We load heavy steel parts into welding fixtures by hoist, and want to stop people standing under the load. We need a floor-mounted, long-reach six-axis industrial arm with a camera and magnet gripper, 400 a year for our lines.

1. Payload is 130 kg at the wrist, gripper included. Parts weigh up to 80 kg and have a flat upright face of at least 550 × 500 mm, with up to 0.3 mm of paint or scale.
2. The wrist centre must reach 3,100 mm from the swing axis with full payload. Racks and fixtures lie all round, so it must swing through at least 300°.
3. The three main axes must reach 80°/s, the wrist axes 100°/s.
4. Parts must return to the same place within 0.2 mm.
5. Parts lie loosely in racks in poor light. The arm must find them itself.
6. If power fails, neither arm nor part may drop.
7. Mass is at most 1,600 kg with gripper, for our floor slabs. The base must stand inside a 1,050 mm circle.
8. The floor has eight M24 anchors: four pairs on the diagonals, 76 mm apart, each pair's middle 404 mm from the centre.
9. The gripper must come off at a standard ISO 9409-1 flange with a 160 mm bolt circle, which our other tools fit.
10. Our cabinet supplies 400 V three-phase and allows 2.7 kW averaged over a cycle.
11. The arm works beside welding guns, in spatter and dust.
12. Lines run three shifts. Any motor must be changeable with the base left on its anchors.

The maker should be an established robot builder with machining, gear cutting, sheet-metal, welding, painting and electronics shops, and regular suppliers of castings, forgings, mouldings, pressings, extrusions, springs, heat treatment and drive components.

---

**What full stretch asks of the shoulder**

The reach settles most of this arm. I put the shoulder 320 mm ahead of the swing axis and 700 mm up, make the lower arm 1,540 mm long, and set the wrist centre 1,592 mm ahead of the elbow and 200 mm above it. With the lower arm 85° forward, the wrist centre is 320 + 1,534 + 1,605 = 3,459 mm out. The spare over 3,100 mm lets the elbow stay bent where the work is done.

Gravity then asks an estimated 13,200 N·m of axis 2 at full stretch. At 3,100 mm it is still about 13,200 × 2,780/3,139 = 11,700 N·m. The largest hollow reducer I want to hang there is rated at 7,000 N·m. A counterweight 0.6 m behind the axis would have to supply the missing 4,700 N·m, which is 800 kg and takes the arm past 2,100 kg. A bigger drive alone would need about 1.7 times the motor torque even at 3,100 mm, and the current to match. I choose a spring balancer.

The balancer is an iron can rocking on two pins behind the shoulder. Its rod pulls on a shaft in the lower arm, 198 mm from axis 2. With the arm upright, pins, shaft and axis lie almost in line, so the rod is at its shortest and gives little torque. Leaning forward draws it out by 205 mm. Four nested springs give 95 N/mm together and are 578 mm long when free. They shorten from 402 to 197 mm, so the force rises from 17 to 36 kN. At full stretch the lever is 194 mm: 36.2 kN × 0.194 m = 7,000 N·m. The drive keeps at most an estimated 6,950 N·m.

One large spring would not fit the 260 mm bore at this force and stroke with a bearable wire stress. Even with four, the wire sees about 810 MPa at full stroke, so the springs are shot-peened and preset.

**One lower arm, carried on one side**

A forked lower arm would need a second bearing at each end, and would close off the side where motors and harness go in. I use a single hollow beam on the right, bolted to the outputs of reducers 2 and 3. It is about 400 mm wide and 117 mm thick with 10 mm walls. As a plain box it has a section modulus near 0.9 × 10⁶ mm³, so 13,200 N·m gives about 15 MPa. Rounded corners and core windows raise that, and the peak, 17,500 + 7,000 N·m, gives 27 MPa, so hubs and windows must still be worked out for fatigue. Twenty M16 screws on a 236 mm circle join it to reducer 2. At the 17,500 N·m peak each passes 7.4 kN by friction, where 80 kN of preload holds 12.

Base, frame, arm, elbow, forearm and wrist are sand castings in ductile iron. At 400 a year this gives closed, ribbed shapes that welding would make from dozens of plates. It asks for draft, 3 mm of stock on machined faces, and openings through which cores are held and shaken out. Rubber plugs close the four that remain in frame and lower arm.

**Six drives**

Axis 1 carries no weight, only inertia. An 18 N·m motor through 101/19 teeth and a 36:1 reducer (191 in all) gives 2,900 N·m rated and 7,800 peak. Axis 2 has 35 N·m through 39/17 and 105:1, or 241. Axis 3 has 24 N·m through the same gears and 117:1, or 268; it gives 4,900 N·m against an estimated 4,300. These reducers are hollow, so the harness passes through the joint centres.

The pole faces stand 545 mm ahead of axis 6, and their middle is 304 mm from the wrist centre along that axis, so the part's face sits 624 mm from the wrist centre. Even with all 130 kg there, axes 4 and 5 see 130 × 9.81 × 0.624 = 796 N·m. Axis 4 gives 1,000 N·m through three spur stages (93:1), which leave the tube's centre free for wires. Axis 5 gives 980 N·m through a 70:1 right-angle gearhead and 51/23 teeth. Axis 6 gives 700 N·m through 141:1, against an estimated 600.

The forearm runs in two taper roller bearings 248 mm apart, so a moment of 4,300 N·m loads each with about 17 kN, before the weight itself. Its weakest plain section is the 92 mm neck behind the front bearing, bored 46 mm: about 60 MPa, or 170 at axis 3's peak. The sharp step beside it needs a radius and a fatigue sum. I split the forearm into a tube and a 450 mm extender. In one piece it would be a 1.3 m casting with a long core, and its bearing journals would be harder to turn true.

The gears of axes 4 and 5 are hobbed and case-hardened with their flanks unground. That leaves an estimated 6 minutes of arc of play on axis 4 and 11 on axis 5.

**A grip that needs no current**

Plain electromagnets drop the part when power fails. I use two permanent-electro bars, which pull without current and let go only while a coil keeps their flux out of the part: 1,515 ampere-turns, or 9.1 A in 167 turns. At a 0.3 mm gap I estimate 4.1 kN a bar. With friction of 0.2 the pair holds about 1.6 kN, against 785 N for an 80 kg part. Lifting magnets should hold three times the load, 2.36 kN. The pair misses that for any part over 1,600/(3 × 9.81) = 54 kg, so a third bar must go between the two: 3 × 4.1 × 0.2 = 2.46 kN, too close to go without a pull test on painted and scaled parts. Its mount, which must clear the wrist, and a third coil socket on the gripper's board have still to be worked out. With its mount the bar may weigh 92 − 80 = 12 kg, and with its coil in series letting go takes 3 × 9.1 A × 1.95 Ω = 53 V, so the 48 V supply must be raised. Each bar floats on rubber mounts so that it lies flat on the part.

The gripper is welded aluminium sheet, because each kilogram of tool comes off the part. At an estimated 38 kg it leaves 92 kg. Camera and eight lamps look along axis 6, and the magnets look square to it; the wrist turns from looking to gripping.

**Harness, assembly and service**

The harness rises through axis 1, crosses axis 2, climbs inside the lower arm and crosses axis 3 with a slack turn of 900 mm that shares the twist. It enters the forearm from behind, comes out through a slot, and runs outside along the front half in a conduit to the wrist.

Assembly goes upwards: base, reducer 1 and motor 1, frame, shoulder drive, balancer, lower arm, then the elbow with its tube, the extender, wrist and gripper. Most harnesses and covers follow. A screw in the balancer's end cover is meant to take the spring load while the eye shaft goes in or out, which is to be tested once the cover is thicker: 17 kN bends its 10 mm to about 350 MPa, past the steel's 235. Motor 1 should come out through a window behind the frame's cover. Motor 5 needs the wrist unbolted from the extender.

**Check against the brief**

1. Payload: missed for parts over 54 kg, which two magnet bars don't hold threefold. By estimate the other drives hold the full 130 kg; axis 2's 50 N·m to spare shows nothing until arm and springs are measured, and may call for a stronger balancer. Face size: met, the bars span 484 × 422 mm of 550 × 500. Reducer 1's tilting load and the magnet grip are to be tested.
2. Reach and swing: met in geometry, 3,459 mm and 340°; carrying full payload out there is to be tested.
3. Speed: the drives are rated for 90°/s or more on the main axes and 120°/s or more in the wrist. Raising full load at 80°/s takes up to 6,950 × 1.40 = 9.7 kW on axis 2 and 4,300 × 1.40 = 6.0 kW on axis 3, above their motors' 7.5 and 5.6 kW, so both are to be tested as short peaks, and need larger motors if their torque curves don't allow it.
4. Repeatability: missed whenever the load changes flanks. Axis 5's play alone is 0.0032 × 624 = 2 mm at the part. With the load on one flank it is to be tested. The controller brings every part to its place slowly and from the same side, so that each axis ends on the same flank; the hardest case to test is a part hanging straight below axis 4 or 5, where its weight holds neither flank. There the 2 mm stays unless a sprung gear takes up the play.
5. Finding parts: to be tested.
6. Power failure: the magnets need no current and all six motors have brakes that close without current; holding is to be tested at full load. The fence that keeps people from under it isn't in the model yet.
7. Mass and base: mass isn't shown until the arm is weighed, an estimated 1,457 kg with the third bar against 1,600; base met, 940 mm over the feet against 1,050.
8. Anchors: met, pairs on the diagonals, 76 mm apart and 404 mm out.
9. Flange: met, eleven M12 on 160 mm; the screw heads inside leave 8 mm of the centring bore free.
10. Supply: 400 V met; mean power to be tested.
11. Spatter: to be tested. The outside conduit, the lenses and the pole faces are exposed, and their shielding or cleaning must be worked out.
12. Motor changes: met for motors 2 to 4, with the arm propped, since each brake leaves with its motor. Tipping motor 1 out through its window is to be tested, as is reaching clamping hubs on motors 5 and 6, which aren't drawn yet. Life over three shifts isn't shown: springs (375 to 810 MPa), gears and bearings have to be calculated.

Three more limits remain. The rubber-like stops of axes 2 and 3 catch a jogged or sinking arm, not a full-speed overrun; the controller prevents that. Its two-channel safety limit allows less speed the nearer either axis comes to its stops, and otherwise cuts both motors and sets their brakes. The stopping distances that set it must be measured at full load. With this gripper axis 5 is kept within 85° either way, or 100° downward near whole turns of axis 6, or the tool can strike the wrist. And the balancer stays loaded with 17 kN at rest, so it may be opened only in a press. With the eye shaft out, the end cover's eight screws alone would hold the piston, so a steel ring is screwed into the can behind it and stays when the cover comes off. Under that load its thread takes about 17 kN × 0.12 × 0.133 m = 270 N·m to turn, and the press reaches the piston through its 220 mm bore.

The third magnet bar, the safety limit, the fence and the slow approach aren't in the model below yet. I won't release the arm without them: the first three keep people from harm, and the slow approach is needed for the 0.2 mm.

design.py (build123d, millimetres) builds the pieces and their assembly, and ends with product, the parts list, where each made piece names the folder of its shop programs. Its other words: bodies: what moves as one, the first standing still; joins: how the copies of a body hold; joints: a tree, each at 0 in the pose drawn; loops: pins that close a linkage; couples: gears, screws, belts and cables; springs: their two ends; order: each copy with the way it comes from, and how far; show: about six seconds of the product at work; stands: false if it is held, hung or bolted down; mounted: what a wall, door or bench holds; yearly: how many are made in a year; spec: the ratings, loads, sizes and flows of such a product; drives: what moves each axis; tools: tool points with their payload; harnesses: wires and cables with their ends, holds and runs, cut to length; tolerances: datums, sizes and fits that matter, by piece. Part 1 of 5:

FILE: design.py
"""Long-reach six-axis industrial arm, 130 kg, with a camera and magnet gripper.

Each link has its own frame: x to the rear, y along axes 2, 3 and 5, z up. Spots on a face are (x, y), (x, z) or (y, z).
"""

import math
from bisect import bisect
from dataclasses import dataclass, replace
from functools import cache
from itertools import accumulate

from build123d import *


# ---------------------------------------------------------------- kinds of feature

PLANES = {"X": Plane.YZ, "Y": Plane.XZ, "Z": Plane.XY}
PITCH = {3: 0.5, 4: 0.7, 5: 0.8, 6: 1, 8: 1.25, 10: 1.5, 12: 1.75, 14: 2, 16: 2, 30: 2}  # ISO 261
FINE_PITCH = 2  # of the turned threads
CLEARANCE = {3: 3.4, 4: 4.5, 5: 5.5, 6: 6.6, 8: 9, 10: 11, 12: 13, 14: 15, 16: 17}  # ISO 273
HEAD = {3: 5.5, 4: 7, 5: 8.5, 6: 10, 8: 13, 10: 16, 12: 18, 14: 21, 16: 24}  # ISO 4762
WASHER = {8: (8.4, 13, 1.5), 12: (13, 19, 1.5), 16: (17, 25, 3)}
CENTRE = ((0, 0),)


def sign(side):
    return 1 if side[0] == "+" else -1


def opposite(side):
    return ("-" if side[0] == "+" else "+") + side[1]


def point(side, level, spot=(0, 0)):
    u, v = spot
    return Vector(*{"X": (level, u, v), "Y": (u, level, v), "Z": (u, v, level)}[side[-1]])


def place(side, level, spot=(0, 0)):
    """A place on a face, with z looking out of it."""
    return Plane(point(side, level, spot), x_dir=point(side, 0, (1, 0)), z_dir=point(side, sign(side))).location


def polar(radius, angle, at=(0, 0)):
    return at[0] + radius * math.cos(math.radians(angle)), at[1] + radius * math.sin(math.radians(angle))


def bolt_circle(d, count, start=0.0, at=(0, 0)):
    return [polar(d / 2, start + 360 * k / count, at) for k in range(count)]


def oblong(u0, u1, v0, v1, radius=0):
    return [(u0, v0, radius), (u1, v0, radius), (u1, v1, radius), (u0, v1, radius)]


def disc(radius, at=(0, 0)):
    return oblong(at[0] - radius, at[0] + radius, at[1] - radius, at[1] + radius, radius)


def turn_by(angle, corners, at=(0, 0)):
    return [(*polar(v, angle + 90, polar(u, angle, at)), *rest) for u, v, *rest in corners]


def slot(a, b, width):
    angle, reach = math.degrees(math.atan2(b[1] - a[1], b[0] - a[0])), width / math.sqrt(2)
    return [(*polar(reach, angle + turn, end), width / 2) for end, turn in ((a, 225), (b, -45), (b, 45), (a, 135))]


@dataclass
class Seat:
    """A milled round face or bore, from top down to floor. A bore that fits has a lead-in at its mouth."""
    side: str
    top: float
    floor: float
    d: float
    spots: tuple = CENTRE
    fit: bool = False
    island: float = 0


@dataclass
class Flat:
    """A milled face or pocket inside an outline of (u, v, corner radius)."""
    side: str
    top: float
    floor: float
    corners: list


@dataclass
class Holes:
    """Drilled holes; thread is the tapped depth."""
    side: str
    top: float
    depth: float
    d: float
    spots: tuple = CENTRE
    thread: float = 0
    reamed: bool = False


@dataclass
class Screws:
    """A screwed joint: heads or washers bear at head, and the thread begins at joint."""
    side: str
    head: float
    joint: float
    d: int
    length: int
    spots: tuple = CENTRE
    washers: bool = False

    @property
    def lift(self):
        return WASHER[self.d][2] if self.washers else 0

    def clear(self, behind=False, over=1):
        side, top = (opposite(self.side), self.joint) if behind else (self.side, self.head)
        return Holes(side, top, abs(self.head - self.joint) + over, CLEARANCE[self.d], self.spots)

    def tapped(self, depth=0):
        thread = depth or math.ceil(self.length - self.lift - abs(self.head - self.joint) + 1.5 * PITCH[self.d])
        return Holes(self.side, self.joint, thread + 2 * PITCH[self.d], self.d, self.spots, thread)

    def seats(self, link=Location()):
        return [link * place(self.side, self.head, spot) for spot in self.spots]

    def places(self, link=Location()):
        return [seat * Pos(0, 0, self.lift) for seat in self.seats(link)]


@dataclass
class Turned:
    """A piece of revolution about z: steps of (diameter, z where it ends), outside and inside, from start."""
    start: float
    outside: list
    inside: list = ()
    edge: float = 0.5


@dataclass
class Plate:
    """A flat blank on a plane, inside an outline of (u, v, corner radius); holes are (diameter, spots)."""
    corners: list
    thickness: float
    holes: list = ()
    windows: list = ()
    axis: str = "+Z"
    level: float = 0

    @property
    def plane(self):
        return Plane(place(self.axis, self.level))


@dataclass
class Gear:
    """Involute spur teeth from z0 to z1, 20 degrees, with a gap on the x axis."""
    module: float
    teeth: int
    z0: float
    z1: float
    close: bool = False

    @property
    def thinning(self):
        """This gear's half of the backlash of its mesh."""
        return (CLOSE_BACKLASH if self.close else BACKLASH) * self.module / 2

    @property
    def radius(self):
        return self.module * self.teeth / 2

    @property
    def tip(self):
        return self.module * (self.teeth + 2)


@dataclass
class Motor:
    """A servo motor: flange face on z = 0, body above it. Sockets are (mouth, way out), power first. Its screws bear at the height of seat."""
    side: float
    length: float
    spigot: float
    circle: float
    screw: int
    shaft: tuple
    sockets: tuple
    sealed: bool = True
    bore: float = 0
    cap: float = 0
    seat: float = 12

    def screws(self, side, face, at=(0, 0)):
        return Screws(side, face + sign(side) * self.seat, face, self.screw, self.seat + MOTOR_THREAD, bolt_circle(self.circle, 4, 45, at))


@dataclass
class CrossDrive:
    """Axis 2 or 3: motor, hose chamber, spur pair and hollow cycloidal reducer, stacked along y from the motor's face."""
    face: float
    flange_end: float
    output_face: float
    web: float
    flange_d: float
    spigot_d: float
    barrel_d: float
    output_d: float
    o_ring: tuple
    case_circle: tuple
    output_screw: int
    output_circles: tuple
    motor_angle: float
    hose_angle: float

    def motor_spot(self, at=(0, 0)):
        return polar(CROSS_PINION.radius + CENTRE_GEAR.radius, self.motor_angle, at)

    def case_screws(self, at=(0, 0)):
        return Screws("+Y", self.flange_end - 14, self.face + CASE_SEAT, 12, 60, bolt_circle(*self.case_circle, at), True)

    def output_screws(self, at=(0, 0)):
        spots = [spot for circle in self.output_circles for spot in bolt_circle(*circle, at)]
        return Screws("+Y", self.web, self.output_face, self.output_screw, 50, spots, True)


@dataclass
class Stop:
    """The end stops of axis 2 or 3. A lug of that width meets a damper at each of its ends, and presses it against a cast abutment."""
    side: str
    face: float
    at: tuple
    radius: float
    lug: float
    ends: tuple

    def beyond(self, corners):
        """For each end, the corners that lie (further out, beyond the lug's flank, corner radius)."""
        return [turn_by(end, [(self.radius + out, way * (self.lug / 2 + past), *rest) for out, past, *rest in corners], self.at) for way, end in zip((-1, 1), self.ends)]

    def screws(self, holes, head, joint, length):
        return Screws(self.side, self.face + sign(self.side) * head, self.face + sign(self.side) * joint, 5, length, sum(self.beyond(holes), []))

    def dampers(self, reverse, link=Location()):
        """A damper's origin is on the face that the lug meets, with y beyond it; reverse turns it round for the other end."""
        return [link * place(self.side, self.face, spot) * Rot(0, 0, -sign(self.side) * end) * (reverse if way == sign(self.side) else Location())
                for way, end, (spot,) in zip((-1, 1), self.ends, self.beyond([(0, 0)]))]


# ---------------------------------------------------------------- axes

SHOULDER = (-320, 700)
LOWER_ARM = 1540
ELBOW_RISE = 200
FOREARM = 1592
WRIST_TO_FLANGE = 200
LEAN = 14.3
RANGE_2, RANGE_3, OVERRUN = (-65, 85), (-180, 70), 0.5  # from upright and from square; the dampers stand so far beyond

AT_SHOULDER = Pos(SHOULDER[0], 0, SHOULDER[1])
ON_ARM = AT_SHOULDER * Rot(0, -LEAN, 0)
ARM_TOP = ON_ARM * Pos(0, 0, LOWER_ARM)
ON_ELBOW = Pos(ARM_TOP.position)
ROLL_AXIS = (0, ELBOW_RISE)
ON_TUBE = ON_ELBOW * place("-X", 0, ROLL_AXIS)  # z runs forward along the forearm
ON_WRIST = ON_ELBOW * Pos(-FOREARM, 0, ELBOW_RISE)
ON_TOOL = ON_WRIST * Pos(0, 0, -WRIST_TO_FLANGE)

DRAFT = 1.2
STOCK = 3  # on cast faces that are machined
LEAD_IN = 0.8
PRESS = 0.04  # shaft over hole
LIGHT_PRESS = 0.01  # the same, on pins that screws keep in and a puller draws out
SLIP = 0.06  # shaft under hole
BEARING_FIT = 0.01  # k5 shaft over an inner ring
MOTOR_FIT = 0.01  # k6 shaft end of a motor, IEC 60072
PINION_FIT = 0.014  # only centres a pinion, which slides on at 180 C and keeps its hardness; a key or cross pin drives it
RING_FIT = 0.02  # N7 seat under an outer ring
DOWEL_SLIP = 0.02  # the reamer's oversize where the wrist's collar and the tilt wheel slide onto their dowels
DOWEL_POSITION = 0.05  # the zone for the dowel holes of the wrist's gear cover and for those under it; the cover's are as much oversize
BACKLASH = 0.08  # of the module, in a hobbed mesh ahead of a reduction
CLOSE_BACKLASH = 0.04  # of the module
GASKET = 0.8  # a 1 mm sheet, squeezed
CORD, GROOVE_DEPTH, GROOVE_WIDTH = 2, 1.5, 2.6  # of the small O-rings
END_FLOAT = 0.2  # of the gear shafts
CORE_HOLE, CORE_PRINT, CORE_PLUG_SHEET = (136, 40), 110, 6  # between the centres and across; a rubber plug closes each
# Mastering: each axis has two reamed holes, one on either side of its joint, which a gauge joins at one angle only
GAUGE_PIN, WRIST_GAUGE_PIN = 10, 6

# ---------------------------------------------------------------- harness clips

TRUNK, LOOM, HOSE, BRANCH, TWIG = 22, 21, 28, 12, 7  # bores of the clips, from the base to the gripper
CLIP_WALL, CLIP_WIDTH = 2, 16


def clip_ring(bore):
    """The middle of a P-clip's ring, from its screw."""
    return Vector(bore / 2 + 10, 0, bore / 2 + CLIP_WALL)


def clip_screw(side, face, spot, length=10):
    return Screws(side, face + sign(side) * CLIP_WALL, face, 6, length, [spot])


# ---------------------------------------------------------------- motors and gears

MOTOR_THREAD, MOTOR_SPIGOT, MOTOR_RING_Z, MOTOR_CAP = 13, 4.5, -2.2, 26
MOTOR_1 = Motor(130, 210, 95, 145, 8, (22, 34), (((20, -29, 228), (-1, 0, 0)), ((20, 0, 228), (-1, 0, 0))), seat=167)  # long screws, reached through its window
MOTOR_2 = Motor(155, 240, 110, 165, 10, (24, 46), (((95, 18, 160), (0, 0, -1)), ((95, -18, 160), (0, 0, -1))), cap=196)
MOTOR_3 = Motor(140, 220, 110, 165, 10, (24, 46), (((-6, -88, 45), (1, 0, 0)), ((-6, -88, 80), (1, 0, 0))))
MOTOR_4 = Motor(116, 210, 95, 130, 8, (19, 21), (((18, -30, 228), (0, 1, 0)), ((-18, -56, 228), (0, -1, 0))))
MOTOR_5 = Motor(100, 170, 80, 112, 6, (16, 22), (((20, 0, 178), (0, 0, 1)), ((-10, 0, 178), (0, 0, 1))), False)
MOTOR_6 = Motor(90, 140, 70, 100, 6, (28, 25), (((18, -22, 148), (0, 0, 1)), ((-18, -22, 148), (0, 0, 1))), False, 22)

SWING_PINION, SWING_GEAR = Gear(2.5, 19, 0, 34), Gear(2.5, 101, 178, 204)
CROSS_PINION, CENTRE_GEAR = Gear(2, 17, 74, 98), Gear(2, 39, 76, 96)
ROLL_WHEEL, ROLL_PINION_A = Gear(3, 59, 117, 157, True), Gear(3, 17, 116, 158, True)
ROLL_WHEEL_A, ROLL_PINION_B = Gear(2, 73, 159, 179, True), Gear(2, 17, 158, 180, True)
ROLL_WHEEL_B, ROLL_PINION = Gear(1, 106, 134, 150), Gear(1, 17, 133, 151)
TILT_WHEEL, TILT_IDLER, TILT_PINION = Gear(3, 51, 102, 138, True), Gear(3, 32, 102, 138, True), Gear(3, 23, 101, 139, True)
REDUCTION = {1: 36, 2: 105, 3: 117, 5: 70, 6: 141}


def pinion_bore(motor):
    return motor.shaft[0] + MOTOR_FIT - PINION_FIT


def cross_hole(d, across, z):
    return Holes("+X", across / 2, across + 1, d, [(0, z)])


SWING_PINION_Z, SWING_KEY, KEY_SUNK, END_WASHER = SWING_GEAR.z0 - 2, (6, 6, 18), 3.5, (9, 28, 3)  # DIN 6885 A, DIN 440
SWING_SHAFT_END = 12  # in the pinion; a screw and washer there draw it against the shaft's collar
SWING_PINION_BLANK = Turned(0, [(SWING_PINION.tip, SWING_PINION.z1)], [(END_WASHER[1] + 1, SWING_SHAFT_END - 0.2), (pinion_bore(MOTOR_1), SWING_PINION.z1)])
SWING_KEYWAY, SWING_KEY_Z = MOTOR_1.shaft[0] / 2 + 2.8, (SWING_PINION.z1 - SWING_SHAFT_END) / 2 - MOTOR_1.shaft[1]
SWING_SCREW = Screws("-Z", -MOTOR_1.shaft[1] - 0.2 - END_WASHER[2], -MOTOR_1.shaft[1], 8, 20)
CROSS_PIN, CROSS_PIN_Z = (6, 36), 19  # ISO 8752
PINION_BEARING, PINION_HUB = (40, 47, 20), 56  # a needle cup carries the hub's end, next to the teeth
PINION_SCREW = Screws("+Z", PINION_HUB, MOTOR_2.shaft[1], 8, 20)  # into the shaft's centre thread, DIN 332
CROSS_PINION_BLANK = Turned(8, [(PINION_BEARING[0], PINION_HUB), (28, CROSS_PINION.z0), (CROSS_PINION.tip, CROSS_PINION.z1)],
                            [(pinion_bore(MOTOR_2), PINION_SCREW.joint), (CLEARANCE[8], PINION_SCREW.head), (15, CROSS_PINION.z1)])
INPUT_SLEEVE, PIPE_D, PIPE_SEAT, PIPE_BORE = 58, 48, 46, 42
INPUT_SPLINE, INPUT_FIT = (8, 56, 62, 10), 0.03  # ISO 14: count, minor and major diameter, width; the flanks see 25 MPa at peak torque
CENTRE_GEAR_BLANK = Turned(CENTRE_GEAR.z0, [(CENTRE_GEAR.tip, CENTRE_GEAR.z1)], [(INPUT_SPLINE[1], CENTRE_GEAR.z1)])

CHAMBER, OIL_WALL, CASE_SEAT, MOTOR_BOSS = (14, 58), 73, 88, 100  # from the motor's face; the last is the boss's radius
PIPE_END, PIPE_SEAL = 200, (PIPE_D, 62, 8)  # DIN 3760
CENTRE_PIPE = Turned(CHAMBER[1], [(PIPE_SEAT + PRESS, OIL_WALL - STOCK), (PIPE_D, PIPE_END)], [(PIPE_BORE, PIPE_END)])
DRIVE_2 = CrossDrive(face=-51, flange_end=82, output_face=172, web=198, flange_d=398, spigot_d=348, barrel_d=312, output_d=282, o_ring=(339.3, 5.7),
                     case_circle=(372, 32, 0), output_screw=16, output_circles=((236, 20, 0),), motor_angle=0, hose_angle=-90)
DRIVE_3 = CrossDrive(face=-29, flange_end=111, output_face=182, web=206, flange_d=330, spigot_d=282, barrel_d=274, output_d=244, o_ring=(276, 3.53),
                     case_circle=(304, 24, 7.5), output_screw=12, output_circles=((212, 21, 0), (164, 12, 15)), motor_angle=200, hose_angle=-55)
DOWEL_RADIUS, DOWEL_HOLE = 48, 10.2  # of the pin that clocks the arm on each output; it has play in the arm, which the output's rim centres

# ---------------------------------------------------------------- base and axis 1

BASE_R, BASE_RIM, BASE_TOP, BASE_WALL, BASE_DECK = 357, 152, 166, 55, 105
FOOT_ANGLES, FOOT_REACH, FOOT_WIDTH, FOOT_PLATE, FOOT_TOP, FOOT_RIB = (45, 135, 225, 315), 470, 156, 20, 168, 17
ANCHORS = [polar(across, angle + 90, polar(404, angle)) for angle in FOOT_ANGLES for across in (-38, 38)]
PANEL_BOSS, PANEL_FACE, PANEL_Z, PANEL_SHEET = -372, -348, 84, 4
PANEL = oblong(-84, 84, PANEL_Z - 56, PANEL_Z + 56, 8)
PANEL_WINDOW = oblong(-66, 66, PANEL_Z - 42, PANEL_Z + 42, 8)
PANEL_SCREWS = Screws("-X", PANEL_FACE - GASKET - PANEL_SHEET, PANEL_FACE, 6, 16, [(y, PANEL_Z + z) for y in (-75, 75) for z in (-46, 0, 46)])
POWER_Z, SIGNAL_SOCKETS = PANEL_Z - 20, [(-26, PANEL_Z + 22), (26, PANEL_Z + 22)]
SWING_SPIGOT, SWING_FLANGE, SWING_UNDERSIDE, SWING_O_RING = 386, 446, 50, (380.6, 3.53)
NECK_R, NECK_Z, SWING_FACE, SWING_PILOT = 202, 163, 222, 140
SWING_CASE_SCREWS = Screws("+Z", BASE_DECK + 55, BASE_DECK, 12, 80, bolt_circle(425, 16), True)
MOTOR_1_SPOT = (-SWING_PINION.radius - SWING_GEAR.radius, 0)
MOTOR_1_SCREWS = MOTOR_1.screws("+Z", SWING_FACE, MOTOR_1_SPOT)
BASE_CLIP = clip_screw("-Z", SWING_UNDERSIDE, (-165, -clip_ring(TRUNK).X))
EARTH_SCREW = Screws("-Z", BASE_DECK - 38, BASE_DECK - 38, 6, 10, [polar(222, 168.75)])  # on a bare spot
STOP_PIN_SPOT, STOP_PIN_SEAT, STOP_PIN_FACE, STOP_PIN_BOSS, STOP_SLEEVE = (-250, 0), 36, BASE_TOP - 6, 58, (31, 46, 52)
STOP_PIN = Turned(-60, [(STOP_PIN_SEAT + PRESS, 0), (STOP_SLEEVE[0] + 1, STOP_SLEEVE[2])], edge=1)
SWING_GAUGE = [(240, 0)]  # at zero the gauge drops through the frame's stop lug into the base
BASE_CLAMPING = Holes("+Z", FOOT_PLATE + STOCK, 28, 9, bolt_circle(900, 4, 45))  # hold it on the mill
SEAT_CLAMPING = Holes("+Z", BASE_DECK + STOCK, 46, 9, bolt_circle(425, 4, 11.25))
BASE_CUTS = [
    Seat("-Z", -STOCK, 0, 2 * FOOT_REACH + 30),
    Seat("+Z", BASE_DECK + STOCK + 1, BASE_DECK, SWING_FLANGE + 3),
    Seat("+Z", BASE_DECK, BASE_DECK - 21, SWING_SPIGOT, fit=True),
    SWING_CASE_SCREWS.tapped(),
    Seat("+Z", FOOT_PLATE + STOCK + 1, FOOT_PLATE, 44, ANCHORS),
    Seat("+Z", BASE_TOP + 1, STOP_PIN_FACE, STOP_SLEEVE[1] + 6, [STOP_PIN_SPOT]),
    Seat("+Z", STOP_PIN_FACE, STOP_PIN_FACE + STOP_PIN.start, STOP_PIN_SEAT, [STOP_PIN_SPOT], fit=True),
    Seat("-Z", EARTH_SCREW.joint - STOCK, EARTH_SCREW.joint, 26, EARTH_SCREW.spots),
    EARTH_SCREW.tapped(),
    Holes("+Z", BASE_TOP, 18, GAUGE_PIN, SWING_GAUGE, reamed=True),
]
BASE_DRILLED = [BASE_CLAMPING, SEAT_CLAMPING, Holes("+Z", FOOT_PLATE + STOCK, 28, 26, ANCHORS), PANEL_SCREWS.tapped()]

# ---------------------------------------------------------------- frame

TABLE_R, TABLE_RIM, TABLE_TOP, SHELF, SHELF_Y = 232, 256, 326, 260, 124
FRAME_REAR, FRAME_LEFT, FRAME_RIGHT, FRAME_CHEEK, FRAME_WALL, DISC_REAR = -58, -88, 82, 120, 18, -71
BAY_HALF = MOTOR_1.side / 2 + 6
BAY_FRONT, BAY_REAR = MOTOR_1_SPOT[0] - BAY_HALF, MOTOR_1_SPOT[0] + BAY_HALF
FRAME_DISC = [(DISC_REAR, 545, 10), (DISC_REAR, 796, 20), (-218, 952, 170), (-596, 952, 258), (-596, 640, 120), (-548, 545, 10)]
FRAME_DISC_Y, FRAME_RING = (-12, 42), 238
FRAME_BOX = [(FRAME_REAR, 236, 8), (FRAME_REAR, 572, 8), (-576, 572, 8), (-428, 332, 20), (-244, 264, 20), (-226, 236, 8)]
FRAME_HOLLOW = [(BAY_REAR, 300, 10), (BAY_REAR, 552, 10), (-540, 552, 10), (-414, 348, 10), (-240, 284, 10), (-200, 284, 10)]
CHEEK = [(FRAME_REAR - 2, 240, 8), (FRAME_REAR - 2, 460, 8), (-376, 460, 4), (-385, 451, 4), (-484, 476, 220), (-538, 568, 6), (-570, 568, 6),
         (-426, 334, 20), (-242, 266, 20), (-224, 240, 8)]
CHEEK_HOLLOW = [(-88, 302, 10), (-88, 430, 10), (-461, 430, 10), (-412, 350, 10), (-240, 286, 10), (-200, 286, 10)]
MOTOR_BAY = oblong(BAY_FRONT, BAY_REAR, FRAME_LEFT + FRAME_WALL, FRAME_CHEEK - FRAME_WALL, 16)
# With the arm standing, motor 1 is lifted until its pinion is free, tipped outward under the harness until it lies level, and drawn through this window
MOTOR_WINDOW, MOTOR_LIFT = [(BAY_REAR, 536, 16), (BAY_FRONT, 536, 16), (BAY_FRONT, 322, 16), (-116, 322, 16), (BAY_REAR, 344, 16)], 76
FRAME_WINDOW = [(-250, 532, 12), (-498, 532, 12), (-398, 370, 12), (-250, 315, 12)]
FRAME_COVER = [(-62, 556, 10), (-536, 556, 14), (-411, 354, 20), (-230, 286, 60), (-140, 298, 60), (-62, 334, 10)]
COVER_FACE, COVER_SHEET = FRAME_LEFT - GASKET, 4
FRAME_COVER_SCREWS = Screws("-Y", COVER_FACE - COVER_SHEET, FRAME_LEFT, 6, 16,
                            [(-71, 546), (-236, 546), (-375, 546), (-508, 546), (-404, 362), (-236, 304), (-236, 423), (-148, 309), (-71, 342), (-71, 444)])
AT_FRAME_SLOT = place("+Y", FRAME_CHEEK, (-290, 376)) * Rot(0, 0, -8)
GUSSET = [(-34, SHELF + 26, 2), (34, SHELF + 26, 2), (0, TABLE_TOP, 2)]
HOSE_PORT, GROMMET, MOTOR_2_PORT, MOTOR_2_GROMMET = (-44, 522), 42, (-160, -46), (20, 34, 16)
TRUNNION, BALANCER_Y, CRADLE_PIN_D = (262, 502), 105, 46
CRADLE_GAP, CRADLE_ARM, CRADLE_BOSS, CRADLE_SLOPE, CRADLE_BLEND = 153, 42, 46, 62, 40
CRADLE_FACE = CRADLE_GAP + CRADLE_ARM
CRADLE = [(119, 242, 14), (184, 242, 20), *[(*polar(CRADLE_BOSS * math.sqrt(2), CRADLE_SLOPE + turn, TRUNNION), CRADLE_BOSS - 1) for turn in (-45, 45)], (119, 350, 30)]
AT_CRADLE_BAR = Pos(point("Y", BALANCER_Y, TRUNNION)) * Rot(0, 12, 0) * Pos(0, 0, -182)  # its top, between the arms
AT_CRADLE = [place(side, BALANCER_Y, TRUNNION) for side in ("-Y", "+Y")]
CRADLE_SCREWS = Screws("+Z", CRADLE_FACE + 4, CRADLE_FACE, 6, 16, bolt_circle(63, 2))
FRAME_SCREWS = Screws("+Z", SHELF, SWING_FACE, 16, 60, [polar(165, side + 11 * (k - 2.5)) for side in (90, 270) for k in range(6)], True)
FRAME_DOWEL = Holes("-Z", SWING_FACE, 14, 10.5, [(180, 0)])  # the pilot centres the frame; the pin has play, and only lines up the screws
SWING_LUG = (TABLE_R + 22, TABLE_RIM - 2)  # its outer face and its top
STOP_LUG_ANGLE, SHOULDER_GAUGE_R = 159, 218
# The dampers stop an arm that is jogged or sinks with its brake released, and are renewed after a collision; the controller's limits keep it off them at speed.
# Those of axis 2 are bonded to a steel angle that hangs on the abutment: 12 MPa at rated torque, 30 at peak
DAMPER_WIDE, DAMPER_THICK, DAMPER_HEIGHT, DAMPER_ANGLE, DAMPER_HOLES = 50, 30, 51, 3, [(-9, 40), (9, 40)]
SHOULDER_STOP = Stop("+Y", FRAME_RIGHT, SHOULDER, 222, 32, (STOP_LUG_ANGLE + RANGE_2[0] - OVERRUN, STOP_LUG_ANGLE + RANGE_2[1] + OVERRUN))
DAMPER_SCREWS = SHOULDER_STOP.screws(DAMPER_HOLES, DAMPER_HEIGHT + DAMPER_ANGLE, DAMPER_HEIGHT, 12)
FRAME_CLIP = clip_screw("-Y", -14, (-338, 520))


def cross_cuts(drive, motor, at):
    """The machining of a housing for axis 2 or 3."""
    face, shaft = drive.face, [drive.motor_spot(at)]
    return [
        Seat("+Y", face + CASE_SEAT + STOCK + 1, face + CASE_SEAT, drive.flange_d + 3, [at]),
        Seat("+Y", face + CASE_SEAT, face + OIL_WALL + 1, drive.spigot_d, [at], fit=True),
        Seat("+Y", face + OIL_WALL + 1, face + OIL_WALL - STOCK, 60, [at]),
        Seat("+Y", face + OIL_WALL - STOCK, face + CHAMBER[1] - 1, PIPE_SEAT, [at], fit=True),
        drive.case_screws(at).tapped(),
        Seat("-Y", face - STOCK - 1, face, 2 * MOTOR_BOSS + 4, shaft),
        Seat("-Y", face, face + 5, motor.spigot, shaft, fit=True),
        Seat("-Y", face + 5, face + PINION_HUB, PINION_BEARING[1] - RING_FIT, shaft, fit=True),
        motor.screws("-Y", face, *shaft).tapped(17),
    ]


FRAME_CLAMPING = Holes("-Y", FRAME_DISC_Y[0] - 9, 65, 8, [*[polar(247, angle, SHOULDER) for angle in (22, 130, 180)], (TABLE_R - 7, 200)])  # hold it on the mill
FRAME_OIL = Holes("-Y", FRAME_DISC_Y[0], 36, 16, [polar(152, angle, SHOULDER) for angle in (42, -40)], 19)
FRAME_CUTS = [
    *cross_cuts(DRIVE_2, MOTOR_2, SHOULDER),
    DAMPER_SCREWS.tapped(),
    *[Flat(side, sign(side) * TABLE_R, sign(side) * SHELF_Y, oblong(-100, 100, SHELF, SHELF + 24, 11)) for side in ("+Y", "-Y")],
    *[cut for side in ("+Y", "-Y") for s in [sign(side)] for face in [BALANCER_Y + s * CRADLE_FACE] for cut in (
        Seat(side, face + s * (STOCK + 1), face, 2 * CRADLE_BOSS + 4, [TRUNNION]),
        Seat(side, face, BALANCER_Y + s * (CRADLE_GAP - 1), CRADLE_PIN_D, [TRUNNION], fit=True),
        replace(CRADLE_SCREWS.tapped(), side=side, top=face, spots=turn_by(0, CRADLE_SCREWS.spots, TRUNNION)))],
    FRAME_COVER_SCREWS.tapped(),
    Flat("-Z", SWING_FACE - 14, SWING_FACE, [(-250, -208, 100), (208, -208, 208), (208, 208, 208), (-250, 208, 100)]),
    Seat("-Z", SWING_FACE, SWING_FACE + 20, SWING_PILOT, fit=True),
    FRAME_SCREWS.clear(behind=True, over=STOCK + 1),
    FRAME_DOWEL,
    Holes("-Z", NECK_Z + 13, SWING_LUG[1] - NECK_Z - 11, GAUGE_PIN, SWING_GAUGE, reamed=True),
]
FRAME_DRILLED = [FRAME_CLAMPING, FRAME_OIL, FRAME_CLIP.tapped(), Holes("+X", FRAME_REAR, 2 * FRAME_WALL, GROMMET, [HOSE_PORT]),
                 Holes("-Y", FRAME_DISC_Y[0], FRAME_RIGHT - FRAME_DISC_Y[0] + 1, GAUGE_PIN, [polar(SHOULDER_GAUGE_R, STOP_LUG_ANGLE, SHOULDER)], reamed=True)]

# ---------------------------------------------------------------- lower arm

ARM_INNER, ARM_PARTING, ARM_OUTER, ARM_WALL = 143, 180, 262, 10
ARM_PLANE = Plane((0, 0, 0), x_dir=(0, 0, 1), z_dir=(0, 1, 0))
ARM_ROWS = [(z, front, rear, ARM_INNER + 3, crown, (full, 9), ARM_PARTING) for z, front, rear, crown, full in (
    (0, -182, 150, 254, 6), (60, -208, 146, 256, 5), (130, -230, 134, 258, 4.5), (240, -258, 125, 260, 4.2), (340, -273, 125, 262, 4), (800, -257, 146, ARM_OUTER + STOCK, 3.6),
    (1280, -212, 176, 260, 3.5), (1420, -192, 176, 257, 4.5), (1540, -172, 172, 254, 5))]
ARM_HUBS = (((0, 0), 188, DRIVE_2, 141), ((0, LOWER_ARM), 180, DRIVE_3, 252))  # centre, radius, drive, the way the hose leaves
HUB_POCKET, HUB_COVER_R, HUB_COVER_SHEET, HOSE_SLOT = 146, 170, 6, 42
SEAM, ELBOW_SEAM = 160, 276  # so far from each axis the flat face over its hub ends, straight across the arm
ELBOW_COVER = [(-HUB_COVER_R, HUB_COVER_R, HUB_COVER_R), (HUB_COVER_R, HUB_COVER_R, HUB_COVER_R), (HUB_COVER_R, -38, HUB_COVER_R), (60, 2 - ELBOW_SEAM, 10),
               (-120, 2 - ELBOW_SEAM, 10), (-HUB_COVER_R, -17, HUB_COVER_R)]
SHOULDER_COVER = [(-HUB_COVER_R, -HUB_COVER_R, HUB_COVER_R), (HUB_COVER_R, -HUB_COVER_R, HUB_COVER_R), (HUB_COVER_R, 40, 100), (116, SEAM - 2, 10), (-HUB_COVER_R, SEAM - 2, 10)]
HUB_COVER_SPOTS = (bolt_circle(318, 6, 51), bolt_circle(318, 6)[:4] + [(x, 24 - ELBOW_SEAM) for x in (38, -98)])
HUB_SCREWS = [Screws("+Y", ARM_OUTER + HUB_COVER_SHEET, ARM_OUTER, 6, 16, turn_by(0, spots, at)) for spots, (at, *_) in zip(HUB_COVER_SPOTS, ARM_HUBS)]
HUB_CLIP_SPOT = (85, HOSE_SLOT / 2 + 6.5)
ARM_FLAT = [(-180, 10, 12), (146, 10, 12), (126, SEAM, 12), (-232, SEAM, 12)]
ELBOW_FLAT = turn_by(0, [(-162, -60, 12), (158, -60, 12), (62, -ELBOW_SEAM - 6, 12), (-124, -ELBOW_SEAM - 6, 12)], ARM_HUBS[1][0])
AT_ARM_WINDOWS = [Pos(x, ARM_PARTING, z) * Rot(0, 90 + slope, 0) for x, z, slope in ((129, 500, 2.5), (146, 800, 3.5), (167, 1080, 4))]  # for the core's prints
EYE_SPOT, EYE_BOSS = polar(198, STOP_LUG_ANGLE - 180), 46
EYE_SHAFT_SEAT, EYE_SHAFT_HEAD, EYE_CAP = 48, ARM_INNER + 91, (75, 8)  # the shaft goes in and comes out through the arm
EYE_SHAFT_SCREWS = Screws("+Z", EYE_SHAFT_HEAD + 8, EYE_SHAFT_HEAD, 6, 25, bolt_circle(62, 4))
ELBOW_STOP_ANGLE, ELBOW_GAUGE = 222, (-105, -168)
ELBOW_STOP = Stop("-Y", ARM_INNER, (0, LOWER_ARM), 156, 45, (ELBOW_STOP_ANGLE + RANGE_3[0] - OVERRUN, ELBOW_STOP_ANGLE + RANGE_3[1] + OVERRUN))
# The dampers of axis 3 lie shut in between reducer, housing and arm, so they cannot burst; each is bonded to a steel heel, which takes the screws
ELBOW_DAMPER_WIDE, ELBOW_DAMPER_HEIGHT, ELBOW_DAMPER_ARC, ELBOW_DAMPER_SUNK = 34, 30, 35, 6
ELBOW_DAMPER_AXIS = (-ELBOW_STOP.radius, -ELBOW_STOP.lug / 2)
ELBOW_DAMPER_HOLES = [polar(ELBOW_STOP.radius + out, ELBOW_DAMPER_ARC - 2.5, ELBOW_DAMPER_AXIS) for out in (-7, 7)]
ELBOW_DAMPER_SCREWS = ELBOW_STOP.screws(ELBOW_DAMPER_HOLES, ELBOW_DAMPER_HEIGHT - ELBOW_DAMPER_SUNK, 0, 35)
STOP_LUG_END = FRAME_RIGHT + 4
ARM_GAUGES = [Holes("-Y", top, 16, GAUGE_PIN, [spot], reamed=True)
              for top, spot in ((STOP_LUG_END, polar(SHOULDER_GAUGE_R, STOP_LUG_ANGLE)), (ARM_INNER + 3, (ELBOW_GAUGE[0], LOWER_ARM + ELBOW_GAUGE[1])))]
DRESS_SCREWS = Screws("+Y", 252, 252, 8, 10, [(-6, 840), (-132, 840)])  # close the threads for a process cable's brackets
ARM_CLAMPING = Holes("-Y", ARM_INNER + 20, 50, 9, [polar(DOWEL_RADIUS, angle, at) for at, *_ in ARM_HUBS for angle in (0, 180, 270)])
ARM_CUTS = [cut for (at, _, drive, _), screws in zip(ARM_HUBS, HUB_SCREWS) for cut in (
    Seat("-Y", drive.output_face - 7, drive.output_face, drive.output_d, [at], fit=True, island=112),
    drive.output_screws(at).clear(behind=True, over=STOCK + 1),
    Holes("-Y", drive.output_face + 2, 14, DOWEL_HOLE, [polar(DOWEL_RADIUS, 90, at)]),
    Flat("+Y", ARM_OUTER + STOCK + 1, ARM_OUTER, turn_by(0, oblong(-250, 250, *((-ELBOW_SEAM - 28, 210) if drive is DRIVE_3 else (-210, SEAM + 22)), 11), at)),
    Seat("+Y", drive.web + STOCK + 1, drive.web, drive.output_circles[0][0] + 30, [at], island=112),
    screws.tapped())]
ARM_CUTS += [
    Seat("-Y", ARM_INNER - STOCK - 1, ARM_INNER + 1, 62, [EYE_SPOT]),
    Seat("-Y", ARM_INNER + 1, EYE_SHAFT_HEAD + STOCK + 1, EYE_SHAFT_SEAT, [EYE_SPOT], fit=True),
    Seat("+Y", ARM_OUTER, EYE_SHAFT_HEAD, EYE_CAP[0], [EYE_SPOT], fit=True),
    replace(EYE_SHAFT_SCREWS, side="+Y", spots=turn_by(0, EYE_SHAFT_SCREWS.spots, EYE_SPOT)).tapped(),
    ELBOW_DAMPER_SCREWS.tapped(),
    Seat("+Y", ARM_OUTER + 4, DRESS_SCREWS.head, 26, DRESS_SCREWS.spots),
    DRESS_SCREWS.tapped(17),
]

# ---------------------------------------------------------------- balancer: z runs from the trunnions to the eye

_pivot, _eye = point("Y", BALANCER_Y, TRUNNION), (ON_ARM * Pos(point("Y", BALANCER_Y, EYE_SPOT))).position
EYE_Z = round((_eye - _pivot).length)
ON_BALANCER = Plane(_pivot, x_dir=Vector(0, 1, 0).cross(_eye - _pivot), z_dir=_eye - _pivot).location
ON_ROD = ON_BALANCER * Pos(0, 0, (_eye - _pivot).length - EYE_Z)
CAN_R, CAN_RIM, CAN_BORE, CAN_REAR, CAN_FLOOR, CAN_FRONT = 144, 149, 130, -180, 254, 268
PISTON_FACE, ROD_D, ROD_THREAD, GUIDE_D, BUSH_D, BUSH_LENGTH, GUIDE_END = -142, 40, 30, 70, 44, 40, 94
SPRING_PILOT, PISTON_HUB, CAN_HUB = 97, PISTON_FACE + 17, CAN_FLOOR - 12  # both hubs centre the core spring
SPRING_FITTED = CAN_FLOOR - PISTON_FACE - ((_eye - _pivot).length - EYE_Z)
# Four springs, wound right and left in turn, give 95 N/mm together: 17 kN with the arm upright, 36 kN at full stroke. Their corrected shear goes from 375 to 810 MPa.
# They are coiled from peeled bar (G 78.5 GPa), hardened, ground at both ends, shot-peened and preset; the free length is that after presetting
SPRING_FREE = 578
OUTER_SPRING, MIDDLE_SPRING, INNER_SPRING, CORE_SPRING = (254, 23, 5.75), (203, 19, 7.5), (160, 15, 9.5), (125, 12, 12.5)  # outside, wire, active coils
EYE_R, EYE_WIDTH, EYE_NECK, EYE_TAPER, EYE_BEARING, EYE_RING_SET = 40, 40, 128, 7, (35, 55, 25), 2.5
GUIDE = Turned(GUIDE_END, [(GUIDE_D - 6, CAN_HUB - 4), (GUIDE_D - SLIP, CAN_FRONT), (128, CAN_FRONT + 10)],
               [(BUSH_D, GUIDE_END + BUSH_LENGTH), (ROD_D + 1, CAN_FRONT + 10 - BUSH_LENGTH), (BUSH_D, CAN_FRONT + 10)])
PISTON = Turned(PISTON_FACE - 18, [(OUTER_SPRING[0], PISTON_FACE), (SPRING_PILOT, PISTON_HUB)], [(ROD_THREAD, PISTON_HUB)], 1)
# Screwed into the can, this ring holds the piston when the end cover is off; a press reaches the piston through it
RING_THREAD, RING_FACE = 266, CAN_REAR + 12
RETAINING_RING = Turned(CAN_REAR + 1, [(RING_THREAD, RING_FACE)], [(220, RING_FACE)], 1)
RING_SPANNER = Holes("-Z", RETAINING_RING.start, 6, 8, bolt_circle(242, 2))
ROD = Turned(PISTON.start, [(ROD_THREAD, PISTON_HUB - 5), (27, PISTON_HUB), (ROD_D - SLIP, EYE_Z - EYE_NECK), (27, EYE_Z - EYE_NECK + 5),
                            (ROD_THREAD, EYE_Z - EYE_NECK + 28)], edge=1)
END_COVER_SCREWS = Screws("-Z", CAN_REAR - 10, CAN_REAR, 8, 25, bolt_circle(282, 8, 22.5))
GUIDE_SCREWS = Screws("+Z", CAN_FRONT + 10, CAN_FRONT, 8, 20, bolt_circle(96, 6))
TRUNNION_BUSH, BUSH_FLANGE, SIDE_PLAY = (40, 44, 14), (53, 2), 0.2  # the flanges lie between milled bosses and the pins' shoulders
CAN_BOSS, CAN_BOSS_D = CAN_BORE + 2 + TRUNNION_BUSH[2], 70
CRADLE_PIN = Turned(CAN_BORE + 2, [(TRUNNION_BUSH[0] - SLIP, CAN_BOSS + BUSH_FLANGE[1] + SIDE_PLAY), (CRADLE_PIN_D + LIGHT_PRESS, CRADLE_FACE), (76, CRADLE_SCREWS.head)], edge=0.8)
CAN_CUTS = [Seat(side, sign(side) * (CAN_BOSS + STOCK + 1), sign(side) * CAN_BOSS, CAN_BOSS_D + 4) for side in ("-Y", "+Y")]
CAN_DRILLED = [END_COVER_SCREWS.tapped(), GUIDE_SCREWS.tapped(), Holes("+Y", CAN_BOSS, 2 * CAN_BOSS + 2, TRUNNION_BUSH[1], reamed=True)]
EYE_RING = (BALANCER_Y - EYE_BEARING[2] / 2, BALANCER_Y + EYE_BEARING[2] / 2)
EYE_SHAFT = Turned(EYE_RING[0] - 4, [(EYE_BEARING[0] - 1.4, EYE_RING[0]), (EYE_BEARING[0] + BEARING_FIT, EYE_RING[1]), (EYE_SHAFT_SEAT - 2, ARM_INNER + 1),
                                     (EYE_SHAFT_SEAT + LIGHT_PRESS, EYE_SHAFT_HEAD), (EYE_CAP[0] - 2, EYE_SHAFT_SCREWS.head)], edge=0.3)


def puller_thread(pin):
    """In the head of a pressed pin, to draw it out"""
    return Holes("+Z", pin.outside[-1][1], 28, 16, thread=24)


# ---------------------------------------------------------------- elbow housing and axis 4

ELBOW_SIDE, ELBOW_PARTING, ELBOW_RIM, ELBOW_R, BARREL_R, NOSE = 25, 28, 138, 185, 92, -195
ELBOW_BOX = [(-202, -ELBOW_R, 14), (ELBOW_R, -ELBOW_R, ELBOW_R), (ELBOW_R, 40, 60), (120, 184, 60), (-110, 184, 60), (-182, 120, 40)]
CASE_FRONT, MOTOR_4_FACE, CASE_FLOOR, CASE_REAR, GEAR_COVER_PLATE = 80, 91, 114, 182, 19
GEAR_CASE = [(114, 84, 50), (114, 316, 70), (ELBOW_PARTING, 319, 0), (-306, 311, 40), (-306, 52, 24), (-120, 36, 60), (ELBOW_PARTING, 32, 0)]
GEAR_COVER = [(113, 100, 30), (113, 315, 70), (-305, 311, 40), (-305, 53, 24), (-120, 38, 60), (0, 38, 20), (20, 84, 20), (70, 84, 30)]
GEAR_ROOM = [(-20, 292, 20), (-284, 290, 22), (-284, 72, 14), (-6, 58, 16), (24, 124, 0)]
SHAFT_A = (-ROLL_WHEEL.radius - ROLL_PINION_A.radius, ELBOW_RISE)
TO_SHAFT_B, TO_MOTOR_4 = 211, 131
SHAFT_B = polar(ROLL_WHEEL_A.radius + ROLL_PINION_B.radius, TO_SHAFT_B, SHAFT_A)
MOTOR_4_SPOT = polar(ROLL_WHEEL_B.radius + ROLL_PINION.radius, TO_MOTOR_4, SHAFT_B)
FRONT_BEARING, REAR_BEARING, BEARING_A, BEARING_B = (100, 140, 25), (80, 110, 20), (25, 52, 15), (20, 47, 14)
BOSS_B = (64, ROLL_WHEEL_B.z0 - 4)  # across, and its face; it lifts shaft B's bearing clear of the threads for motor 4
FRONT_SEAL, REAR_SEAL = (135, 160, 12), (70, 90, 10)  # DIN 3760
FRONT_SHOULDER, REAR_SHOULDER, NUT_ROOM = -150, 76, 124
NUT_FACE = REAR_SHOULDER + REAR_BEARING[2]
# Through this plugged port a key reaches the lock nut's screw, and a pin in one of its slots holds it while the forearm is turned to set the bearings
NUT_PORT = Holes("+Z", 319, 60, 10, [(NUT_FACE + 10, 0)], 14)
ROLL_CUP, ROLL_PIN, ROLL_PIN_Z, ROLL_HUB, ROLL_COVE = (14, 20, 12), (5, 28), 13, 32, 3  # a needle cup in the cover carries the pinion's far end; ISO 8752
GEAR_COVER_SCREWS = Screws("+X", CASE_REAR + GEAR_COVER_PLATE - 9, CASE_REAR, 8, 25,
                           [(96, 140), (102, 236), (48, 302), (-50, 305), (-160, 303), (-268, 301), (-295, 190), (-280, 62), (-160, 52), (-40, 48)])
GEAR_COVER_DOWELS = Holes("+X", CASE_REAR, 14, 10, [(82, 276), (-295, 130)], reamed=True)
_slotted, _round = (Vector(spot) for spot in GEAR_COVER_DOWELS.spots)  # in the cover one dowel has a slot, which points at the other
GEAR_COVER_SLOT = slot(*[tuple(_slotted + (_round - _slotted).normalized() * along)[:2] for along in (-2, 2)], GEAR_COVER_DOWELS.d + SLIP)
GUARD = [(-135, 228, 8), (-135, 345, 10), (70, 330, 10), (70, 256, 4), (40, 276, 30), (-40, 276, 30), (-82, 228, 6)]
GUARD_SCREWS = Screws("-X", NOSE - 4, NOSE, 6, 16, [(-35, 296), (35, 296)])
LIFTING_LUGS = (-100, 48)
ELBOW_CLIP = clip_screw("-Y", ELBOW_SIDE, (134, -77))
STOP_BLOCK_Y, STOP_BLOCK_ENDS, STOP_BLOCK_THICK, DAMPER_ROOM = 113, (140, 231), 28, 176  # the block lies in a slot, whose walls take the blow
STOP_BLOCK_HOLES = Screws("+Z", STOP_BLOCK_THICK - 12, 0, 12, 35, [(192, 0), (216, 0)])
STOP_BLOCK_SCREWS = Screws("+Y", STOP_BLOCK_Y + STOP_BLOCK_HOLES.head, STOP_BLOCK_Y, 12, 35, turn_by(ELBOW_STOP_ANGLE, STOP_BLOCK_HOLES.spots))
ELBOW_GAUGES = [Holes("-Y", ELBOW_SIDE, ELBOW_RIM - ELBOW_SIDE + 1, GAUGE_PIN, [ELBOW_GAUGE], reamed=True),
                Holes("-Y", -BARREL_R, 10, WRIST_GAUGE_PIN, [(NOSE + 25, ELBOW_RISE)], reamed=True)]


def stop_slot(stock=0):
    half = (ELBOW_STOP.lug + SLIP) / 2 - stock
    return turn_by(ELBOW_STOP_ANGLE, oblong(STOP_BLOCK_ENDS[0], STOP_BLOCK_ENDS[1] + 11 - stock, -half, half, 11 - stock))


ELBOW_CLAMPING = Holes("-Y", ELBOW_SIDE, 36, 8, [polar(110, angle) for angle in (-10, 125, 290)], 22)  # plugged; they also fill and drain the oil
CASE_CLAMPING = Holes("+X", CASE_FLOOR + STOCK, 42, 8, [(-262, 92), (-170, 85), (-150, 272)], 38)  # plugged likewise
ELBOW_CUTS = [
    *cross_cuts(DRIVE_3, MOTOR_3, (0, 0)),
    Flat("+Y", ELBOW_RIM + 1, STOP_BLOCK_Y, stop_slot()),
    STOP_BLOCK_SCREWS.tapped(),
    ELBOW_CLIP.tapped(),
    Flat("+X", CASE_REAR + 14, CASE_REAR, oblong(-320, 150, -50, 330, 11)),
    Seat("+X", CASE_FLOOR + STOCK + 1, CASE_FLOOR, ROLL_WHEEL.tip + 3, [ROLL_AXIS]),
    Seat("+X", CASE_FLOOR + STOCK + 1, CASE_FLOOR, 64, [SHAFT_A]),
    Seat("+X", BOSS_B[1] + STOCK + 1, BOSS_B[1], BOSS_B[0] + 4, [SHAFT_B]),
    Seat("+X", CASE_FLOOR, NUT_FACE, NUT_ROOM, [ROLL_AXIS]),
    Seat("+X", NUT_FACE, REAR_SHOULDER, REAR_BEARING[1] - RING_FIT, [ROLL_AXIS], fit=True),
    Seat("+X", CASE_FLOOR, CASE_FLOOR - BEARING_A[2], BEARING_A[1] - RING_FIT, [SHAFT_A], fit=True),
    Seat("+X", BOSS_B[1], BOSS_B[1] - BEARING_B[2], BEARING_B[1] - RING_FIT, [SHAFT_B], fit=True),
    GEAR_COVER_SCREWS.tapped(),
    GEAR_COVER_DOWELS,
    Flat("-X", NOSE - 10, NOSE, oblong(-110, 135, 96, 325, 11)),
    Seat("-X", NOSE, NOSE + FRONT_SEAL[2], FRONT_SEAL[1], [ROLL_AXIS], fit=True),
    Seat("-X", NOSE + FRONT_SEAL[2], FRONT_SHOULDER, FRONT_BEARING[1] - RING_FIT, [ROLL_AXIS], fit=True),
    Seat("-X", CASE_FRONT - 1, MOTOR_4_FACE, 160, [MOTOR_4_SPOT]),
    Seat("-X", MOTOR_4_FACE, MOTOR_4_FACE + 5, MOTOR_4.spigot, [MOTOR_4_SPOT], fit=True),
    MOTOR_4.screws("-X", MOTOR_4_FACE, MOTOR_4_SPOT).tapped(),
    GUARD_SCREWS.tapped(),
]
GEAR_COVER_CUTS = [
    Flat("-X", CASE_REAR - 1, CASE_REAR, oblong(-320, 130, 24, 330, 11)),
    Seat("-X", CASE_REAR, CASE_REAR + REAR_SEAL[2], REAR_SEAL[1], [ROLL_AXIS], fit=True),
    *[cut for bearing, at in ((BEARING_A, SHAFT_A), (BEARING_B, SHAFT_B)) for cut in (
        Seat("-X", CASE_REAR, CASE_REAR + bearing[2] + END_FLOAT, bearing[1] - RING_FIT, [at], fit=True),
        Seat("-X", CASE_REAR + bearing[2], CASE_REAR + bearing[2] + 1, bearing[1] - 6, [at]))],
    Seat("-X", CASE_REAR, CASE_REAR + ROLL_CUP[2] + 1, ROLL_CUP[1] - 2 * RING_FIT, [MOTOR_4_SPOT], fit=True),  # R7, for a drawn cup in light metal
    replace(GEAR_COVER_DOWELS, side="-X", depth=13, spots=GEAR_COVER_DOWELS.spots[1:]),
    Flat("-X", CASE_REAR, CASE_REAR + 13, GEAR_COVER_SLOT),
]
WHEEL_SEAT, WHEEL_A_SEAT, WHEEL_B_SEAT = 75, 40, 25
WHEEL_SHRINK = 0.1

# Wheels A and B, at 140 C, slide onto shafts chilled in liquid nitrogen: together 3.1 per mille. They hold 1,070 and 410 N m, against peaks of 580 and 135.
WHEEL_A_SHRINK, WHEEL_B_SHRINK = 0.07, 0.04
LOCK_NUT = (80, 105, 18)  # KMK16
ROLL_WHEEL_BLANK = Turned(ROLL_WHEEL.z0 - 1, [(92, ROLL_WHEEL.z0), (ROLL_WHEEL.tip, ROLL_WHEEL.z1)], [(WHEEL_SEAT, ROLL_WHEEL.z1)])
WHEEL_PULLER = Holes("+Z", ROLL_WHEEL.z1, 26, 12, bolt_circle(130, 3), 22)
SHAFT_A_BLANK = Turned(CASE_FLOOR - BEARING_A[2], [(BEARING_A[0] + BEARING_FIT, CASE_FLOOR), (32, ROLL_PINION_A.z0), (ROLL_PINION_A.tip, ROLL_PINION_A.z1),
                                                   (WHEEL_A_SEAT + WHEEL_A_SHRINK, ROLL_WHEEL_A.z1), (32, CASE_REAR), (BEARING_A[0] + BEARING_FIT, CASE_REAR + BEARING_A[2])])
WHEEL_A_BLANK = Turned(ROLL_PINION_A.z1, [(50, ROLL_WHEEL_A.z0), (ROLL_WHEEL_A.tip, ROLL_WHEEL_A.z1)], [(WHEEL_A_SEAT, ROLL_WHEEL_A.z1)])
SHAFT_B_BLANK = Turned(BOSS_B[1] - BEARING_B[2], [(BEARING_B[0] + BEARING_FIT, BOSS_B[1]), (WHEEL_B_SEAT + WHEEL_B_SHRINK, ROLL_PINION_B.z0), (ROLL_PINION_B.tip, ROLL_PINION_B.z1),
                                                   (27, CASE_REAR), (BEARING_B[0] + BEARING_FIT, CASE_REAR + BEARING_B[2])])
WHEEL_B_BLANK = Turned(ROLL_WHEEL_B.z0, [(ROLL_WHEEL_B.tip, ROLL_WHEEL_B.z1), (36, ROLL_PINION_B.z0)], [(WHEEL_B_SEAT, ROLL_PINION_B.z0)], 0.3)
ROLL_PINION_BLANK = Turned(MOTOR_4_FACE + 5, [(ROLL_HUB, MOTOR_4_FACE + 28), (ROLL_CUP[0] + 0.2, ROLL_PINION.z0), (ROLL_PINION.tip, ROLL_PINION.z1),
                                              (ROLL_CUP[0], CASE_REAR + ROLL_CUP[2])])
ROLL_PINION_BORE = Seat("-Z", ROLL_PINION_BLANK.start, MOTOR_4_FACE + MOTOR_4.shaft[1] + 1, pinion_bore(MOTOR_4), fit=True)
ROLL_PIN_HOLE = cross_hole(ROLL_PIN[0], ROLL_HUB, MOTOR_4_FACE + ROLL_PIN_Z)

# ---------------------------------------------------------------- forearm

TUBE_D, TUBE_BORE, TUBE_NECK_BORE, COLLAR_D, COLLAR_PILOT = 135, 111, 46, 186, 140
TUBE_END, EXTENDER, TUBE_FLANGE, EXTENDER_FLANGE = 661, 450, 30, 22
COLLAR_CIRCLE = bolt_circle(162, 12, 15)
COLLAR_DOWEL = [(81, 0)]
BULKHEAD = (120, 12)  # a sealing cap shuts the wrist off from the conduit's slot, and a drain lies behind it
TUBE = Turned(-CASE_REAR - 16, [(REAR_SEAL[0], -ROLL_WHEEL.z1), (WHEEL_SEAT + WHEEL_SHRINK, -ROLL_WHEEL_BLANK.start), (LOCK_NUT[0], -NUT_FACE - 1), (LOCK_NUT[0] - 3, 3 - NUT_FACE),
                                (REAR_BEARING[0] + BEARING_FIT, 8 - REAR_SHOULDER), (92, 145), (FRONT_BEARING[0] + BEARING_FIT, 175), (112, 180), (TUBE_D, TUBE_END - TUBE_FLANGE),
                                (COLLAR_D, TUBE_END)],
              [(TUBE_NECK_BORE, 215), (TUBE_BORE, TUBE_END - 6 - BULKHEAD[1]), (BULKHEAD[0], TUBE_END - 6), (COLLAR_PILOT, TUBE_END)])
TUBE_SLOT = slot((0, 375), (0, 470), 40)
TUBE_CLIP = clip_screw("+X", TUBE_D / 2 - 4, (0, 540))
EXTENDER_TUBE = Turned(TUBE_END - 5, [(COLLAR_PILOT - SLIP, TUBE_END), (COLLAR_D, TUBE_END + EXTENDER_FLANGE), (138, TUBE_END + EXTENDER - EXTENDER_FLANGE),
                                      (COLLAR_D, TUBE_END + EXTENDER), (COLLAR_PILOT - SLIP, TUBE_END + EXTENDER + 5)], [(116, TUBE_END + EXTENDER + 5)])
EXTENDER_SCREWS = Screws("+Z", TUBE_END + EXTENDER_FLANGE, TUBE_END, 12, 50, COLLAR_CIRCLE, True)
WRIST_SCREWS = Screws("-Z", TUBE_END + EXTENDER - EXTENDER_FLANGE, TUBE_END + EXTENDER, 12, 50, COLLAR_CIRCLE, True)
TUBE_CUTS = [Flat("+X", TUBE_D / 2 + 1, 44, TUBE_SLOT), Flat("+X", TUBE_D / 2 + 1, TUBE_CLIP.joint, oblong(-34, 34, 528, 552, 8)), TUBE_CLIP.tapped(16)]
TUBE_DRILLED = [EXTENDER_SCREWS.tapped(TUBE_FLANGE + 4), Holes("+Z", TUBE_END, 14, 10, COLLAR_DOWEL, reamed=True),
                Holes("-X", -TUBE_D / 2, 8, WRIST_GAUGE_PIN, [(0, 12 - NOSE)], reamed=True), Holes("+Y", TUBE_D / 2, 16, 8, [(0, TUBE_END - TUBE_FLANGE - 16)])]
EXTENDER_DRILLED = [EXTENDER_SCREWS.clear(behind=True), WRIST_SCREWS.clear(behind=True),
                    Holes("-Z", TUBE_END, 14, 10, COLLAR_DOWEL, reamed=True), Holes("+Z", TUBE_END + EXTENDER, 14, 10, COLLAR_DOWEL, reamed=True)]
STRAP_Z, STRAP_ANGLE = 990, -22

# ---------------------------------------------------------------- wrist and axes 5 and 6

WRIST_REAR, WRIST_WALL = FOREARM - TUBE_END - EXTENDER, 12
FORK_R, FORK_GAP, FORK_WALL, FORK_FACE, FORK_POCKET, FORK_COVER_SHEET, FORK_COVER_PLATE = 97, 86, 98, 140, 83, 8, 20
IDLER_SPOT = (TILT_WHEEL.radius + TILT_IDLER.radius, 0)
GEARHEAD_SPOT = (IDLER_SPOT[0] + TILT_IDLER.radius + TILT_PINION.radius, 0)
GEARHEAD_FACE, GEARHEAD_D, GEARHEAD_SNOUT, MOTOR_5_FACE = -50, 120, 60, GEARHEAD_SPOT[0] + 61
WRIST_PLANE = Plane((0, 0, 0), x_dir=(1, 0, 0), z_dir=(0, 1, 0))
WRIST_ROWS = [(x, -half, half, left, right, full, 0) for x, half, left, right, full in (
    (70, 90, -118, 118, 5), (150, 105, -126, 126, 4.5), (240, 113, -129, 126, 3.8), (320, 110, -128, 114, 3.2), (390, 95, -103, 96, 2.4), (430, 87, -87, 87, 2), (465, 86, -86, 86, 2))]
THROAT = [(-130, -140, 6), (206, -140, 6), (128, -24, 30), (128, 24, 30), (206, 140, 6), (-130, 140, 6)]
TILT_BEARING, TILT_SEAL, TILT_SHOULDER, TILT_PAD, TILT_PILOT = (70, 100, 16), (70, 85, 7), 94, 83, 34
IDLER_BEARING, IDLER_HEAD, IDLER_SEAT, TILT_PINION_BEARING = (35, 55, 36), 52, 12, (40, 68, 15)  # idler and pinion are carried in the fork and in its cover
IDLER_JOURNAL = IDLER_BEARING[0] - 0.02  # g6 under the standing inner ring, so that the needles keep their clearance
PINION_RINGS = (TILT_PINION.z0 - 2 - TILT_PINION_BEARING[2], TILT_PINION.z1 + 2)
WRIST_PAD = [(284, 80, 6), (372, 66, 6), (356, 126, 8), (290, 128, 8)]
WRIST_RIB = [(226, -96, 6), (236, -119, 6), (342, -119, 20), (392, -84, 6), (340, -84, 6)]
WRIST_CHEEK = [(250, -92, 10), (328, -88, 16), (408, 10, 10), (348, 76, 16), (250, 92, 10)]
FORK_SPOTS = [*[polar(90, a) for a in (90, 150, 210, 270)], *[polar(90, a, GEARHEAD_SPOT) for a in (-90, -30, 30, 90)], (103, 90), (103, -90)]
